Subject: Shaft bearings for our fans and conveyors

We build grain-drying fans and short belt conveyors for farms. Each shaft runs in two pillow block ball bearing units, bolted to a steel rail. We need our own supply, 100,000 units a year, at €9 or less each.

The shaft is 40 mm, ground to h6 or h7, and must sit 49.2 mm above the rail. Each unit gets two M14 bolts with 28 mm washers. The holes are nominally 137 mm apart, but older frames have them anywhere from 130 to 144 mm. The rail is 50 mm wide. A unit may be up to 205 mm long and 115 mm high, and may take up 60 mm along the shaft. One person hangs them overhead, so keep each under 2.3 kg.

In normal work a unit carries 3 kN at 1,500 r/min, in either direction of turning, and should have a rated life of 8,000 hours. A jammed belt can press 15 kN toward the rail. Thrust along the shaft reaches 1.5 kN now and then. Our rails are welded and not machined afterwards, so the shaft may lie up to 1.5 degrees out of true.

The machines stand in dust, chaff and rain, from -15 to +100 °C at the bearing. Farmers grease with a hand gun that can reach 400 bar, and that must not ruin the unit. When the bearing wears out, they should be able to swap it for an ordinary trade spare with hand tools and keep whatever is bolted to the rail.

The maker is a bearing works with its own iron foundry. Its moulding line has time to set only one core per casting, and it will not run iron thinner than 5 mm.

Regards,
Purchasing

# The design

## What the shaft and rail ask for

Three load cases matter:

- **Running:** 3 kN at 1,500 r/min for 8,000 h, which is 720 million turns.
- **Jammed belt:** 15 kN toward the rail, almost standing still.
- **Thrust:** 1.5 kN along the shaft, which the shaft lock must hold too.

The 1.5 degrees of misalignment decides the layout. A single-row ball bearing with 0.03 mm of radial play tilts only about 0.2 degrees before its balls bind.

## Letting the bearing follow the shaft

| Question | Option | Verdict |
|---|---|---|
| Misalignment | Rigid bearing in a plain bore | 0.2 degrees against 1.5: loses |
| | Two rows of balls on a smooth spherical raceway | Balls touch a smooth sphere on a smaller spot than a groove, so shock capacity drops: loses |
| | Grooved bearing, spherical outside, in a spherical seat | The whole bearing swivels and its seals stay square: chosen |
| Getting it into the seat | Split housing with a cap | M10 cap bolts with 5 mm walls reach 60 mm from the middle; the foot washers start at 51 mm. It also needs a second casting: loses |
| | One-piece housing with loading slots | No cap, clip or screws: chosen |
| Shaft lock | Eccentric collar | Tightens in one direction of turning only: loses |
| | Tapered sleeve | A 45 mm bore leaves 1.5 mm of ring under the balls: loses |
| | Set screws at both ends | 2 x 30.2 = 60.4 mm, over the 60 allowed: loses |
| | Two set screws at one end | Chosen |

I take the sizes of the standard 208 insert, so that trade spares fit: sphere 80 mm, inner ring 49.2 mm long, ends 30.2 and 19 mm from the balls.

## Nine balls

Nine 12 mm balls run on a 60 mm pitch circle, in grooves of 0.52 ball diameter.

- **Running:** ISO 281 gives 1.3 x 59.9 x 9^(2/3) x 12^1.8, about 29 kN. Life is (29/3)³ = 900 million turns, or 10,000 h. Nine 11 mm balls would give under 7,000 h.
- **Shock:** about 14 x 9 x 12² = 18.1 kN static. I rate it at 17.8 kN.

The balls go in beside an offset inner ring. Nine touching balls span 185 degrees between the end centres; a tenth would need 208, more than the crescent takes. Both rings keep 4 mm of steel behind the groove.

## A seat that grips, and a way in

The seat is 0.01 mm smaller than the ring, so the ring stands still while the shaft turns. I estimate 25 N m to swivel it, to be tested. An aluminium housing would grow about 0.07 mm more than the ring at 100 °C and let it spin. Ductile iron grows almost as steel does.

Both mouths of the seat are 77.5 mm, so the 80 mm sphere cannot come out straight. Two slots at shaft height, 25 mm wide, run from the rear to the middle of the seat. The 21 mm wide ring enters them lying flat and is then swung upright. The long end of the inner ring would foul the mouth by 0.7 mm, so the insert rides 1 mm off centre on the way in and clears by 0.06 mm.

## Getting 15 kN into the rail

The seat bears on 80 x 15.8 mm, leaving out the grease groove: 12 MPa, easy for ductile iron. The base is relieved 2.5 mm between the feet to save milling, but a 13 mm wide keel stays under the seat and is milled level with the feet. It carries the load straight into the rail, so the thin web need not bend.

The feet are solid, 17.5 mm thick. Slots of 17 x 21 mm let each bolt move 3.5 mm either way, which covers 130 to 144 mm. Scallops in the flanks let the washers lie flat over that whole range. Sunk panels on both faces save about 0.2 kg; without them the mass limit would be almost used up.

## Holding the shaft

Two M8 x 1 cup-point screws, 6 mm long, stand 62 degrees apart. At 8.5 N m each presses with 8.5/(0.2 x 0.008) = 5.3 kN, and together they push the shaft against the bore with 9.1 kN. At a friction of 0.15, points and bore hold about 3.0 kN along the shaft.

## Dirt out, old grease out

A steel flinger turns with the shaft, 0.4 mm inside the outer ring's mouth. Behind it a fixed rubber lip presses on the 52 mm shoulder at 4.1 m/s. The lip leans outward, so grease pressure lifts it and old grease escapes.

New grease runs from the nipple through a 3 mm passage to a groove round the seat, then through a 2 mm hole in the outer ring. At 2 degrees of swivel 1.1 mm of that hole is still open. The arch is 53.5 mm in radius, which leaves depth for the nipple's thread above the groove.

## Materials and processes at 100,000 a year

| Piece | Material | Process | What it asks of the shape |
|---|---|---|---|
| Housing | Ductile cast iron EN-GJS-400-15, painted | Green sand, base up, one core; base milled, seat bored, port drilled and tapped | 1.5 degrees of draft; the core forms panels, relief and loading slots |
| Outer and inner ring | 100Cr6 | Forged, turned, hardened, ground, raceways honed | Lead-ins; threads outside the hard zone |
| Cage half, 2 | DC01, 1 mm | Blanked, pressed, pierced | Flats wide enough for rivet heads |
| Seal insert, 2 | DC01, 0.5 mm | Blanked, phosphated | Flat ring |
| Seal, 2 | NBR | Moulded on its insert | Lip ends in a flat, at the parting |
| Flinger, 2 | DC01, 0.6 mm | Blanked, dished and flanged, blackened | Shallow step, round bends |

The price rules out a machined cage; pressed strip does the job. Balls, nine rivets, two set screws and the grease nipple are bought.

## Order of assembly

1. Offset the inner ring, feed in the balls, centre the ring and space the balls.
2. Rivet the cage halves round them.
3. Grease, then press in the seals and the flingers.
4. Pass the insert through the slots, swing it upright with its grease holes up.
5. Start the set screws clear of the bore and fit the nipple.

## Check against the brief

| Target | Verdict |
|---|---|
| 40 mm h6 or h7 shaft, 49.2 mm up | Met; bore ground 0 to 0.02 over |
| M14 bolts, 130 to 144 mm, 28 mm washers | Met |
| 50 mm rail | Met, base 44 |
| 205 long, 115 high, 60 along the shaft | Met: 184, 102.7 and 52.2 |
| Under 2.3 kg | Met, about 2.0 |
| 8,000 h at 3 kN, 1,500 r/min, either way | Met by calculation, 10,000 h |
| 15 kN toward the rail | Met by calculation for balls and seat; housing to be tested |
| 1.5 kN thrust | Shaft lock holds 3.0 kN by calculation; to be tested |
| 1.5 degrees | Met, 2 each way |
| Dust, rain, -15 to +100 °C | To be tested |
| 400 bar grease gun | Lips vent the pressure; to be tested |
| Trade spare, hand tools | Sizes and way out met: loosen the screws, unbolt the unit, slide it off the shaft and swing the insert out; the housing is used again. A spare is not paired with the seat, so its grip is to be tested |
| One core, iron 5 mm or more | Met; thinnest wall 5.7 |
| €9 | Not costed; one-piece housing, single core and pressed cage serve it |

Trade-offs I accept:

- Shims must lie under the whole base, keel included. On the feet alone I estimate 125 MPa in the web at 17.8 kN, to be tested. An uneven rail can leave the keel bare, so the housing is cast in ductile iron EN-GJS-400-15, whose yield strength of 250 MPa is twice that stress. It costs more than grey iron, the foundry must check that it can pour it 5.7 mm thin without hard spots, and the seat's grip must be tested hot with it.
- Nothing stops the swivel but the shaft.
- The screws mark the shaft. At 8 mm long they would stand 2 mm proud as they turn, so they are 6 mm, flush with the ring's (52 - 40)/2 = 6 mm wall; whether their shallower sockets, 3 mm deep, take 8.5 N m is to be tested. The machine must still guard the turning shaft and ring.
- Too much grease heats the bearing.

design.py (build123d, millimetres) builds the pieces and their assembly, and ends with product, the parts list, where each made piece names the folder of its shop programs. Its other words: bodies: what moves as one, the first standing still; joins: how the copies of a body hold; joints: a tree, each at 0 in the pose drawn; holds_by: the pair that keeps a setting, or hand, or load; couples: gears, screws, belts and cables; order: each copy with the way it comes from, and how far; show: about six seconds of the product at work; stands: false if it is held, hung or bolted down; mounted: what a wall, door or bench holds; comes_out: pulls right out; planet: wheels on a carrier; part_of: the larger machine; carries: the load of its use; yearly: how many are made in a year; spec: the ratings, loads, sizes and flows of such a product; turn: leaves its place by turning; aside: pushed off its place meanwhile; fills: oil, gas, sand, potting or vacuum in a vessel, not drawn; tolerances: datums, sizes and fits that matter, by piece.

FILE: design.py
"""Two-bolt pillow block with a sealed, self-aligning insert ball bearing, size 208."""
import math

from build123d import *


# Mounting, UCP 208 (ISO 3228)
BORE = 40
CENTRE_H = 49.2
BOLT_CENTRES = 137
SLOT_W, SLOT_L = 17, 21
SPHERE_D = 80
SEAT_D = SPHERE_D - 0.01  # K7, paired with its ring to 0.005 to 0.015 tight: the ring stands still and swivels at about 25 N m
STATIC_RATING = 17800  # N

# Housing
LENGTH, BASE_W, CROWN_W = 184, 44, 30
FOOT_H, FOOT_CORNER = 17.5, 5  # the feet are solid under the bolts
DRAFT = 1.5
ARCH_R, FLANK_ANGLE, FLANK_FILLET = 53.5, 12, 4
TAPER_FROM = 22  # the faces lean in above this height
EDGE_R = 1
SCALLOP_R, SCALLOP_FILLET = 16.5, 2
SCALLOP_IN = 3.5  # from the slot's middle, so that an M14 washer lies flat all along the standard's slot
PANEL_R, PANEL_ANGLE, PANEL_Y = 42.5, 6, 13.5  # the sunk panel round the bearing and between the feet
PANEL_DRAFT, RELIEF_H = 3, 2.5
KEEL_W, KEEL_FILLET = 13, 2  # a rib along the relief, milled with the feet, takes the load from under the seat into the frame
RECESS_R, RECESS_Y, RECESS_ROUND = 41, 11.5, 0.5
STEP_R, SEAT_MOUTH_D = 39.7, 77.5
LOADING_W, LOADING_FILLET = 25, 2  # two loading slots, from the rear to the middle of the seat
GROOVE_Y, GROOVE_W, GROOVE_R = 6, 4, 41  # grease groove round the seat
PORT_ANGLE, SPOT_D, SPOT_DEEP = 45, 11, 1  # the nipple stands on a spot face
PORT_D, PORT_PITCH = 6.35, 0.907  # 1/4-28 UNF; the nipple's self-locking taper is drawn parallel
PORT_DRILL, PORT_THREAD, PORT_DEEP, PASSAGE_D = 5.5, 7, 9, 3

# Balls and raceways
BALL_D, BALLS, PITCH_D = 12, 9, 60
RACE_R = 0.52 * BALL_D
RADIAL_PLAY = 0.03
RACE_OFFSET = RACE_R - BALL_D / 2 - RADIAL_PLAY / 4  # from the pitch circle to each groove's centre

# Outer ring
OUTER_W, MOUTH_R = 21, 36.2
OUTER_ROUND, MOUTH_LEAD = 0.6, 0.25  # lead-ins for the seat and for the seal
LAND_R = 33.8
SEAL_Z, SEAL_GROOVE_R = 8, 36.6
SEAL_GROOVE_W, SEAL_RAMP, SEAL_CORNER = 1, 0.6, 0.5
GREASE_HOLE_D, GREASE_HOLE_Z = 2, 6.5  # one each side, so that one meets the groove whichever way round the insert sits

# Inner ring
INNER_D, INNER_W, SHORT_END = 52, 49.2, 19
LONG_END = INNER_W - SHORT_END
RIM_ROUND, BORE_ROUND = 1, 1.2
SCREW_D, SCREW_PITCH, SCREW_L, SCREW_KEY = 8, 1, 6, 4  # like ISO 4029, M8x1; as long as the ring's wall is thick, so that they end flush
SCREW_Z, SCREW_ANGLES = LONG_END - 8, (0, 62)
SCREW_TOP = BORE / 2 + 0.5 + SCREW_L  # as shipped, the points clear of the bore

# Cage
CAGE_T, CAGE_W, CAGE_BEND = 1, 6.4, 2
CAGE_POCKET_R = BALL_D / 2 + 0.15
RIVET_D, RIVET_HOLE, RIVET_HEAD_D, RIVET_HEAD_H = 1.6, 1.7, 2.8, 0.96  # drawn as set and named by its grip; the shank is 4 long before

# Seal
INSERT_T, INSERT_R0, INSERT_R1 = 0.5, 29.5, 35.2
SEAL_W, RIM_SQUEEZE = 1.3, 0.25
SPIGOT_H, HOLD_PINS, HOLD_PIN_D = 0.3, 6, 1.5  # the mould centres the insert by its bore and pins it down
LIP_ROOT_R, LIP_RISE, LIP_T, LIP_SQUEEZE = 28.5, 1.2, 0.6, 0.3  # it leans outward, and lifts to let old grease out
SEAL_R, LIP_R = SEAL_GROOVE_R + RIM_SQUEEZE, INNER_D / 2 - LIP_SQUEEZE

# Flinger
FLINGER_R = MOUTH_R - 0.4
FLINGER_T, FLINGER_BEND = 0.6, 1.2
FLINGER_Z = OUTER_W / 2 - FLINGER_T  # the press tool stops on the outer ring's face and leaves the rim flush with it
DISH_RISE, DISH_R0, DISH_R1 = 1, 30, 32.5  # the raised middle leaves room for the seal's lip
COLLAR_Z = 16  # the collar is turned outward, away from the lip
COLLAR_GRIP, COLLAR_BAND = 0.1, 0.06  # press fit on the diameter, and what the flanged bore may stray each way

# Grease nipple
NIPPLE_AF, NIPPLE_HEX_H = 7, 3
NIPPLE_HEAD = [(2.2, 4.3), (2.2, 5.6), (3.25, 6.8), (3.25, 7.8), (1.7, 10)]  # radius, height: neck and 6.5 bead of DIN 71412
NIPPLE_SHANK, NIPPLE_BORE, CHECK_BALL_D = 5, 2.5, 1.8

UP = (Align.CENTER, Align.CENTER, Align.MIN)
DOWN = (Align.CENTER, Align.CENTER, Align.MAX)
AXIS_PLANE = Plane.XZ.shift_origin((0, 0, CENTRE_H))  # its z points along the shaft, to the screw end
PORT_PLANE = Plane(Pos(0, -GROOVE_Y, CENTRE_H) * Rot(0, PORT_ANGLE, 0) * Pos(0, 0, ARCH_R - SPOT_DEEP))
BOLT_PLACES = PolarLocations(BOLT_CENTRES / 2, 2)
BALL_PLACES = PolarLocations(PITCH_D / 2, BALLS)
RIVET_PLACES = PolarLocations(PITCH_D / 2, BALLS, start_angle=180 / BALLS)


def tan(degrees):
    return math.tan(math.radians(degrees))


def polar(radius, degrees):
    return radius * math.cos(math.radians(degrees)), radius * math.sin(math.radians(degrees))


def radial(angle, z):
    """A place on a ring's axis whose z points outward, at an angle clockwise from the top."""
    return Pos(0, 0, z) * Rot(0, 0, -angle) * Rot(-90, 0, 0)


GREASE_HOLES = [radial(side * PORT_ANGLE, side * GREASE_HOLE_Z) for side in (1, -1)]


def arch(radius, lean, floor):
    """A round top about the shaft, with tangent flanks that spread down to the floor."""
    x, rise = polar(radius, lean)
    z = CENTRE_H + rise
    toe = x + (z - floor) * tan(lean)
    with BuildSketch() as outline:
        with BuildLine():
            Polyline((x, z), (toe, floor), (-toe, floor), (-x, z))
            ThreePointArc((-x, z), (0, CENTRE_H + radius), (x, z))
        make_face()
    return outline.sketch


def housing_body():
    """The arch and its feet, with scallops and bolt slots: all that the mould itself forms."""
    top = CENTRE_H + ARCH_R
    knee = BASE_W / 2 - TAPER_FROM * tan(DRAFT)
    lean = (knee - CROWN_W / 2) / (top - TAPER_FROM)
    with BuildPart() as scallop:
        Cone(SCALLOP_R, SCALLOP_R + top * tan(DRAFT), top, align=UP)
        fillet(scallop.edges().sort_by(Axis.Z)[0], SCALLOP_FILLET)
    with BuildPart() as body:
        with BuildSketch():
            RectangleRounded(LENGTH, BASE_W, FOOT_CORNER)
        extrude(amount=top + 1, taper=DRAFT)
        with BuildSketch(Plane.XZ) as side:
            add(arch(ARCH_R, FLANK_ANGLE, 0))
            Rectangle(LENGTH + 2, FOOT_H, align=(Align.CENTER, Align.MIN))
            fillet([v for v in side.vertices() if abs(v.Y - FOOT_H) < 0.01 and abs(v.X) < LENGTH / 2], FLANK_FILLET)
        extrude(amount=BASE_W, both=True, mode=Mode.INTERSECT)
        with BuildSketch(Plane.YZ):
            Trapezoid(2 * (knee + lean * TAPER_FROM), top + 1, 90 - math.degrees(math.atan(lean)), align=(Align.CENTER, Align.MIN))
        extrude(amount=LENGTH, both=True, mode=Mode.INTERSECT)
        upper = [e for e in body.edges() if e.bounding_box().min.Z > FOOT_H - 0.1 and not (e.geom_type == GeomType.LINE and e.length > 2 * ARCH_R)]
        fillet([e for e in upper if abs(e.center().Y) > 1 or abs(e.center().X) > LENGTH / 2 - 1], EDGE_R)  # round the faces and the feet
        with PolarLocations(BOLT_CENTRES / 2 - SCALLOP_IN, 2):
            add(Pos(0, 0, FOOT_H) * scallop.part, mode=Mode.SUBTRACT)
        fillet([e for e in body.edges(Select.NEW) if e.center().Z > FOOT_H + SCALLOP_FILLET and e.geom_type != GeomType.CIRCLE], EDGE_R)
        with BuildSketch(), BOLT_PLACES:
            SlotOverall(SLOT_L, SLOT_W)
        extrude(amount=FOOT_H, taper=-DRAFT, mode=Mode.SUBTRACT)
        fillet(body.edges(Select.LAST).group_by(Axis.Z)[-1], EDGE_R / 2)
    return body.part


def housing_hollow():
    """Panels, recesses, relief and loading slots: all that the core forms."""
    with BuildPart() as loading:
        with BuildSketch(AXIS_PLANE):
            Circle(RECESS_R)
            Rectangle(2 * ARCH_R, LOADING_W, mode=Mode.INTERSECT)
        extrude(amount=-BASE_W / 2)
        fillet(loading.edges(), LOADING_FILLET)
    with BuildPart() as hollow:
        with BuildSketch(Plane.XZ.offset(PANEL_Y)):
            add(arch(PANEL_R, PANEL_ANGLE, -BASE_W))
        extrude(amount=BASE_W / 2, taper=-PANEL_DRAFT)
        fillet(hollow.edges().group_by(Axis.Y)[-1], EDGE_R)
        with Locations(AXIS_PLANE.offset(RECESS_Y)):
            Cylinder(RECESS_R, BASE_W / 4, align=UP)
        with Locations(AXIS_PLANE.offset(OUTER_W / 2)):
            Cylinder(STEP_R, BASE_W / 4, align=UP)
        fillet([e for e in hollow.edges() if e.is_closed and abs(e.radius - RECESS_R) < 0.01], RECESS_ROUND)
        with BuildSketch(Plane.XZ.offset(KEEL_W / 2)):
            add(arch(PANEL_R, PANEL_ANGLE, -BASE_W))
            split(bisect_by=Plane.XZ.offset(-RELIEF_H))
        extrude(amount=BASE_W / 2)
        fillet([e for e in hollow.edges().filter_by(Axis.X).group_by(Axis.Y)[-1] if e.center().Z > 0], KEEL_FILLET)
        mirror(about=Plane.XZ)
        add(loading.part)
    return hollow.part


def make_housing():
    with BuildPart() as housing:
        add(housing_body())
        add(housing_hollow(), mode=Mode.SUBTRACT)
        fillet([e for e in housing.edges(Select.NEW) if abs(e.center().Y) > PANEL_Y + EDGE_R and e.center().Z > RELIEF_H], EDGE_R / 2)
        with Locations(AXIS_PLANE):
            Sphere(SEAT_D / 2, mode=Mode.SUBTRACT)
            Cylinder(SEAT_MOUTH_D / 2, BASE_W, mode=Mode.SUBTRACT)
        with Locations(AXIS_PLANE.offset(GROOVE_Y)):
            Cylinder(GROOVE_R, GROOVE_W, mode=Mode.SUBTRACT)
        with Locations(PORT_PLANE):
            Cylinder(SPOT_D / 2, 2 * SPOT_DEEP, align=UP, mode=Mode.SUBTRACT)
            Cylinder(PORT_D / 2, PORT_THREAD, align=DOWN, mode=Mode.SUBTRACT)
            Cylinder(PORT_DRILL / 2, PORT_DEEP, align=DOWN, mode=Mode.SUBTRACT)
            Cylinder(PASSAGE_D / 2, ARCH_R - BORE / 2, align=DOWN, mode=Mode.SUBTRACT)
    return housing.part


def make_outer_ring():
    with BuildSketch() as side:
        Polygon((0, 0), (LAND_R, 0), (LAND_R, SEAL_Z), (SEAL_GROOVE_R, SEAL_Z), (SEAL_GROOVE_R, SEAL_Z + SEAL_GROOVE_W),
                (MOUTH_R, SEAL_Z + SEAL_GROOVE_W + SEAL_RAMP), (MOUTH_R, OUTER_W / 2 - MOUTH_LEAD), (MOUTH_R + MOUTH_LEAD, OUTER_W / 2), (0, OUTER_W / 2), align=None)
        fillet(side.vertices().group_by(Axis.X)[-1].sort_by(Axis.Y)[0], SEAL_CORNER)
    with BuildPart() as ring:
        with BuildSketch(Plane.XZ) as section:
            Circle(SPHERE_D / 2)
            Rectangle(SPHERE_D, OUTER_W, align=(Align.MIN, Align.CENTER), mode=Mode.INTERSECT)
            fillet([v for v in section.vertices() if v.X > MOUTH_R and abs(v.Y) > SEAL_Z], OUTER_ROUND)
            add(side.sketch, mode=Mode.SUBTRACT)
            add(mirror(side.sketch, Plane.XZ, mode=Mode.PRIVATE), mode=Mode.SUBTRACT)
            with Locations((PITCH_D / 2 - RACE_OFFSET, 0)):
                Circle(RACE_R, mode=Mode.SUBTRACT)
        revolve(axis=Axis.Z)
        with Locations(*GREASE_HOLES):
            Cylinder(GREASE_HOLE_D / 2, SPHERE_D, align=UP, mode=Mode.SUBTRACT)
    return ring.part


def make_inner_ring():
    with BuildPart() as ring:
        with BuildSketch(Plane.XZ) as section:
            with Locations((BORE / 2, -SHORT_END)):
                Rectangle((INNER_D - BORE) / 2, INNER_W, align=(Align.MIN, Align.MIN))
            fillet(section.vertices().group_by(Axis.X)[-1], RIM_ROUND)
            fillet(section.vertices().group_by(Axis.X)[0], BORE_ROUND)
            with Locations((PITCH_D / 2 + RACE_OFFSET, 0)):
                Circle(RACE_R, mode=Mode.SUBTRACT)
        revolve(axis=Axis.Z)
        with Locations(*[radial(angle, SCREW_Z) for angle in SCREW_ANGLES]):
            Cylinder(SCREW_D / 2, INNER_D, align=UP, mode=Mode.SUBTRACT)
    return ring.part


def make_ball():
    with BuildPart() as ball:
        Sphere(BALL_D / 2)
    return ball.part


def cage_dome(lift):
    """What lies under one pocket of the cage, in the surface that is lift above its underside."""
    dome_r, bend_r = CAGE_POCKET_R + lift, CAGE_BEND + CAGE_T - lift
    rise = math.degrees(math.asin((lift + bend_r) / (dome_r + bend_r)))
    foot, flank = polar(dome_r + bend_r, rise)[0], polar(dome_r, rise)
    with BuildPart() as dome:
        with BuildSketch(Plane.XZ):
            with BuildLine():
                Polyline((0, dome_r), (0, lift), (foot, lift))
                RadiusArc((foot, lift), flank, bend_r)
                RadiusArc(flank, (0, dome_r), -dome_r)
            make_face()
        revolve(axis=Axis.Z)
    return dome.part


def make_cage_half():
    with BuildPart() as cage:
        Cylinder(PITCH_D, CAGE_T, align=UP)
        with BALL_PLACES:
            add(cage_dome(CAGE_T))
            add(cage_dome(0), mode=Mode.SUBTRACT)
        with BuildSketch():
            Circle((PITCH_D + CAGE_W) / 2)
            Circle((PITCH_D - CAGE_W) / 2, mode=Mode.SUBTRACT)
            with RIVET_PLACES:
                Circle(RIVET_HOLE / 2, mode=Mode.SUBTRACT)
        extrude(amount=BALL_D, mode=Mode.INTERSECT)
    return cage.part


def make_rivet():
    with BuildPart() as rivet:
        with BuildSketch(Plane.XZ):
            with BuildLine():
                Polyline((RIVET_HEAD_D / 2, 0), (RIVET_D / 2, 0), (RIVET_D / 2, -2 * CAGE_T), (RIVET_HEAD_D / 2, -2 * CAGE_T))
                TangentArc((0, RIVET_HEAD_H), (RIVET_HEAD_D / 2, 0), tangent=(1, 0))
                TangentArc((0, -2 * CAGE_T - RIVET_HEAD_H), (RIVET_HEAD_D / 2, -2 * CAGE_T), tangent=(1, 0))
                Line((0, RIVET_HEAD_H), (0, -2 * CAGE_T - RIVET_HEAD_H))
            make_face()
        revolve(axis=Axis.Z)
    return rivet.part


def make_seal_insert():
    with BuildPart() as insert:
        with BuildSketch():
            Circle(INSERT_R1)
            Circle(INSERT_R0, mode=Mode.SUBTRACT)
        extrude(amount=INSERT_T)
    return insert.part


def make_seal():
    with BuildPart() as seal:
        with BuildSketch(Plane.XZ):
            Polygon((INSERT_R0, 0), (MOUTH_R, 0), (SEAL_R, SEAL_CORNER), (SEAL_R, SEAL_GROOVE_W), (SEAL_GROOVE_R, SEAL_W), (LIP_ROOT_R, SEAL_W),
                    (LIP_R, LIP_RISE + LIP_T), (LIP_R, LIP_RISE), (LIP_ROOT_R, SPIGOT_H), (INSERT_R0, SPIGOT_H), align=None)
        revolve(axis=Axis.Z)
        add(make_seal_insert(), mode=Mode.SUBTRACT)
        with PolarLocations((INSERT_R0 + INSERT_R1) / 2, HOLD_PINS):
            Cylinder(HOLD_PIN_D / 2, SEAL_W, align=UP, mode=Mode.SUBTRACT)
    return seal.part


def flinger_face(lift, rim=FLINGER_R, end=COLLAR_Z):
    """The flinger's section from collar to rim, in the surface that is lift outside its inner face."""
    collar, floor = (INNER_D - COLLAR_GRIP) / 2 + lift, FLINGER_Z + DISH_RISE + lift
    shift = lift * math.tan(math.atan2(DISH_RISE, DISH_R1 - DISH_R0) / 2)
    with BuildLine() as line:
        bend = FLINGER_BEND + FLINGER_T - lift
        Line((collar, end), (collar, floor + bend))
        RadiusArc((collar, floor + bend), (collar + bend, floor), -bend)
        Polyline((collar + bend, floor), (DISH_R0 + shift, floor), (DISH_R1 + shift, FLINGER_Z + lift), (rim, FLINGER_Z + lift))
    return line.wire()


def make_flinger():
    inner, outer = flinger_face(0), flinger_face(FLINGER_T)
    with BuildPart() as flinger:
        with BuildSketch(Plane.XZ):
            with BuildLine():
                add([inner, outer])
                Line(inner @ 0, outer @ 0)
                Line(inner @ 1, outer @ 1)
            make_face()
        revolve(axis=Axis.Z)
    return flinger.part


def make_set_screw():
    with BuildPart() as screw:
        Cylinder(SCREW_D / 2, SCREW_L, align=DOWN)
        chamfer(screw.edges().sort_by(Axis.Z)[0], SCREW_D * 3 / 16)
        chamfer(screw.edges().sort_by(Axis.Z)[-1], 0.3)
        with Locations((0, 0, -SCREW_L)):
            Cone(SCREW_KEY / 2, 0, 1, align=UP, mode=Mode.SUBTRACT)  # cup point
        with BuildSketch():
            RegularPolygon(SCREW_KEY / 2, 6, major_radius=False)
        extrude(amount=-SCREW_L / 2, mode=Mode.SUBTRACT)
    return screw.part


def make_grease_nipple():
    top = NIPPLE_HEAD[-1][1]
    with BuildPart() as nipple:
        Cylinder(PORT_D / 2, NIPPLE_SHANK, align=DOWN)
        chamfer(nipple.edges().sort_by(Axis.Z)[0], 0.6)
        with BuildSketch():
            RegularPolygon(NIPPLE_AF / 2, 6, major_radius=False)
        extrude(amount=NIPPLE_HEX_H)
        with BuildSketch(Plane.XZ) as section:
            Polygon((0, NIPPLE_HEX_H), (NIPPLE_AF / 2, NIPPLE_HEX_H), *NIPPLE_HEAD, (0, top), align=None)
            fillet([v for v in section.vertices() if NIPPLE_HEX_H < v.Y < top], 0.8)
        revolve(axis=Axis.Z)
        with Locations((0, 0, -NIPPLE_SHANK)):
            Cylinder(NIPPLE_BORE / 2, NIPPLE_SHANK + NIPPLE_HEX_H, align=UP, mode=Mode.SUBTRACT)
        with Locations((0, 0, top)):
            Cylinder(1, 1, mode=Mode.SUBTRACT)
            Sphere(CHECK_BALL_D / 2, align=DOWN)
    return nipple.part


BASE = Rot(0, 0, -90)  # the shaft lies along x, its screw end toward -x
FRONT = BASE * AXIS_PLANE.location
REAR = FRONT * Rot(180, 0, 0)
PORT = BASE * PORT_PLANE.location
SCREW_PLACES = [FRONT * radial(angle, SCREW_Z) * Pos(0, 0, SCREW_TOP) for angle in SCREW_ANGLES]

if __name__ == "__main__":
    ball, cage_half, rivet, screw = make_ball(), make_cage_half(), make_rivet(), make_set_screw()
    seal, seal_insert, flinger = make_seal(), make_seal_insert(), make_flinger()
    assembly = Compound(children=[
        BASE * make_housing(),  # Housing-1
        FRONT * make_outer_ring(),  # Outer ring-1
        FRONT * make_inner_ring(),  # Inner ring-1
        *[FRONT * place * ball for place in BALL_PLACES],  # Ball
        *[side * cage_half for side in (FRONT, REAR)],  # Cage half
        *[FRONT * place * Pos(0, 0, CAGE_T) * rivet for place in RIVET_PLACES],  # Rivet
        *[side * Pos(0, 0, SEAL_Z) * seal_insert for side in (FRONT, REAR)],  # Seal insert
        *[side * Pos(0, 0, SEAL_Z) * seal for side in (FRONT, REAR)],  # Seal
        *[side * flinger for side in (FRONT, REAR)],  # Flinger
        *[place * screw for place in SCREW_PLACES],  # Set screw
        PORT * make_grease_nipple(),  # Grease nipple-1
    ])

CENTRE = [0, 0, CENTRE_H]
balls = [f"Ball-{k + 1}" for k in range(BALLS)]
rivets = [f"Rivet-{k + 1}" for k in range(BALLS)]
AHEAD, BEHIND = [-1, 0, 0], [1, 0, 0]
CAGE_RATIO = (1 - BALL_D / PITCH_D) / 2
GAP_SHIFT = BALL_D - (LAND_R - INNER_D / 2) + 0.2  # the inner ring moves aside so far to let the balls in
RACE_DEPTH = (PITCH_D + BALL_D) / 2 - LAND_R + 0.1
feed_order = sorted(range(BALLS), key=lambda k: -min(k, BALLS - k))

product = {
    "name": "Pillow block ball bearing unit, size 208",
    "yearly": 100000,
    "pieces": {
        "Housing": {"folder": "housing", "material": "ductile cast iron EN-GJS-400-15", "finish": "#2c4a80 paint"},
        "Outer ring": {"folder": "outer_ring", "material": "bearing steel 100Cr6", "finish": "bright steel"},
        "Inner ring": {"folder": "inner_ring", "material": "bearing steel 100Cr6", "finish": "bright steel"},
        "Cage half": {"folder": "cage_half", "material": "steel DC01", "finish": "bright steel"},
        "Seal insert": {"folder": "seal_insert", "material": "steel DC01", "finish": "phosphated steel"},
        "Seal": {"folder": "seal", "material": "rubber NBR", "finish": "black rubber"},
        "Flinger": {"folder": "flinger", "material": "steel DC01", "finish": "blackened steel"},
        "Ball": {"bought": f"BALL {BALL_D}", "material": "bearing steel 100Cr6"},
        "Rivet": {"bought": f"RIVET {RIVET_D}x{2 * CAGE_T}"},
        "Set screw": {"bought": "cup point set screw like ISO 4029, M8x1 x 6, 45H", "material": "hardened alloy steel", "finish": "blackened steel", "grams": 1.7,
                      "threads": [{"male": True, "d": SCREW_D, "pitch": SCREW_PITCH, "from": [0, 0, 0], "to": [0, 0, -SCREW_L]}]},
        "Grease nipple": {"bought": "grease nipple 1/4-28 UNF, straight, with check ball and spring", "material": "zinc steel", "finish": "zinc steel", "grams": 2.8,
                          "threads": [{"male": True, "d": PORT_D, "pitch": PORT_PITCH, "from": [0, 0, -NIPPLE_SHANK], "to": [0, 0, 0]}]},
    },
    "bodies": {
        "housing": ["Housing-1", "Grease nipple-1"],
        "outer": ["Outer ring-1", "Seal-1", "Seal-2", "Seal insert-1", "Seal insert-2"],
        "inner": ["Inner ring-1", "Flinger-1", "Flinger-2"],
        "screw 1": ["Set screw-1"],
        "screw 2": ["Set screw-2"],
        "cage": ["Cage half-1", "Cage half-2", *rivets],
        **{ball.lower(): [ball] for ball in balls},
    },
    "joins": [
        *[[f"Seal-{k}", f"Seal insert-{k}", "overmould"] for k in (1, 2)],
        *[[f"Seal-{k}", "Outer ring-1", "snap"] for k in (1, 2)],
        *[[f"Flinger-{k}", "Inner ring-1", "press"] for k in (1, 2)],
    ],
    "joints": [
        {"name": "align", "type": "ball", "on": "housing", "moves": "outer", "at": CENTRE, "axis": BEHIND,
         "range": [-2, 2],  # the working range; there is no stop, and without a shaft the insert swings right round
         "holds_by": ["Outer ring-1", "Housing-1"]},  # the seat grips the ring; once fitted, the shaft holds the angle
        {"name": "shaft", "type": "hinge", "on": "outer", "moves": "inner", "at": CENTRE, "axis": BEHIND},
        {"name": "orbit", "type": "hinge", "on": "outer", "moves": "cage", "at": CENTRE, "axis": BEHIND},
        *[{"name": f"roll {k + 1}", "type": "hinge", "on": "cage", "moves": balls[k].lower(), "at": list((FRONT * place).position), "axis": BEHIND}
          for k, place in enumerate(BALL_PLACES)],
        *[{"name": f"lock {k + 1}", "type": "screw", "on": "inner", "moves": f"screw {k + 1}", "at": list(place.position), "axis": list(-Plane(place).z_dir),
           "pitch": SCREW_PITCH, "range": [-360 * SCREW_L / SCREW_PITCH, 360], "comes_out": True}  # inward, the user's shaft stops it
          for k, place in enumerate(SCREW_PLACES)],
    ],
    "couples": [
        {"follows": "orbit", "drive": "shaft", "ratio": CAGE_RATIO, "between": ["Ball-1", "Outer ring-1"], "friction": True, "planet": True},
        *[{"follows": f"roll {k + 1}", "drive": "shaft", "ratio": -CAGE_RATIO * (PITCH_D / BALL_D + 1), "between": [ball, "Inner ring-1"], "friction": True, "planet": True}
          for k, ball in enumerate(balls)],
    ],
    "order": [
        # each seal is moulded on its insert, not pushed on
        {"group": "seal 1", "steps": [{"put": ["Seal insert-1"]}, {"put": ["Seal-1"], "from": AHEAD, "travel": 5}]},
        {"group": "seal 2", "steps": [{"put": ["Seal insert-2"]}, {"put": ["Seal-2"], "from": BEHIND, "travel": 5}]},
        {"group": "insert", "steps": [
            {"put": ["Outer ring-1"]},
            {"put": ["Inner ring-1"], "from": AHEAD, "travel": 40},
            # all nine balls go into the crescent, then the ring is centred and they are spread
            *[{"put": [balls[k]], "turn": {"at": CENTRE, "axis": BEHIND, "angle": 360 / BALLS * (k if k <= BALLS // 2 else k - BALLS)},
               "path": [[0, RACE_DEPTH, 0], [30, 0, 0]], "aside": {"Inner ring-1": [0, GAP_SHIFT, 0]}} for k in feed_order],
            {"put": ["Cage half-1"], "from": AHEAD, "travel": 35},
            {"put": ["Cage half-2"], "from": BEHIND, "travel": 30},
            {"put": rivets, "from": AHEAD, "travel": 35},  # their second heads are formed in place
            {"put": ["@seal 1"], "from": AHEAD, "travel": 25},
            {"put": ["@seal 2"], "from": BEHIND, "travel": 20},
            {"put": ["Flinger-1"], "from": AHEAD, "travel": 25},
            {"put": ["Flinger-2"], "from": BEHIND, "travel": 20},
        ]},
        {"put": ["Housing-1"]},
        # lying flat, the insert rides 1 toward its short end in the slots, so that the long end passes the seat's mouth
        {"put": ["@insert"], "turn": {"at": CENTRE, "axis": [0, 1, 0], "angle": 90}, "path": [[2.5, 0, 0], [2.5, 0, -1], [65, 0, 0]]},
        *[{"put": [f"Set screw-{k + 1}"], "from": list(Plane(place).z_dir), "travel": 7} for k, place in enumerate(SCREW_PLACES)],
        {"put": ["Grease nipple-1"], "from": list(Plane(PORT).z_dir), "travel": 10},
    ],
    "show": [
        {"move": {"align.tilt": 2}, "seconds": 0.6},
        {"move": {"align.tilt": -2}, "seconds": 0.8},
        {"move": {"align.tilt": 0}, "seconds": 0.6},
        {"move": {"lock 1": 360, "lock 2": 360}, "seconds": 1},
        {"move": {"shaft": 1080}, "seconds": 3.5, "steady": True},
    ],
    "tolerances": {"Flinger": {"features": [{"at": [(INNER_D - COLLAR_GRIP) / 2, 0, COLLAR_Z - 1], "size": [-COLLAR_BAND, COLLAR_BAND]}]}},
    "mounted": ["Housing-1"],
    "stands": False,
    "part_of": "fan or conveyor with a 40 mm shaft",
    "carries": [{"on": ["Inner ring-1"], "newtons": STATIC_RATING}],
    "fills": [{"in": "Outer ring-1", "of": "lithium grease, grade 2", "litres": 0.006}],  # a third of the room between rings and seals
    "spec": {
        "size": [LONG_END + BASE_W / 2, LENGTH, CENTRE_H + ARCH_R],
        "grams": 2000,
        "mates": [["Housing-1", "UCP 208"]],
        "loads": [{"on": "Inner ring-1", "newtons": STATIC_RATING, "way": [0, 0, -1], "at": CENTRE},
                  *[{"on": "Inner ring-1", "newtons": STATIC_RATING / 2, "way": way, "at": CENTRE} for way in ([0, 0, 1], [0, 1, 0])],
                  {"on": "Inner ring-1", "newtons": 0.2 * STATIC_RATING, "way": BEHIND, "at": CENTRE}],
        "flows": [{"of": "grease", "bar": 1, "in": list((PORT * Pos(0, 0, -NIPPLE_SHANK - 1)).position),
                   "out": list((FRONT * GREASE_HOLES[0] * Pos(0, 0, LAND_R + 0.5)).position), "bore": GREASE_HOLE_D}],
    },
}
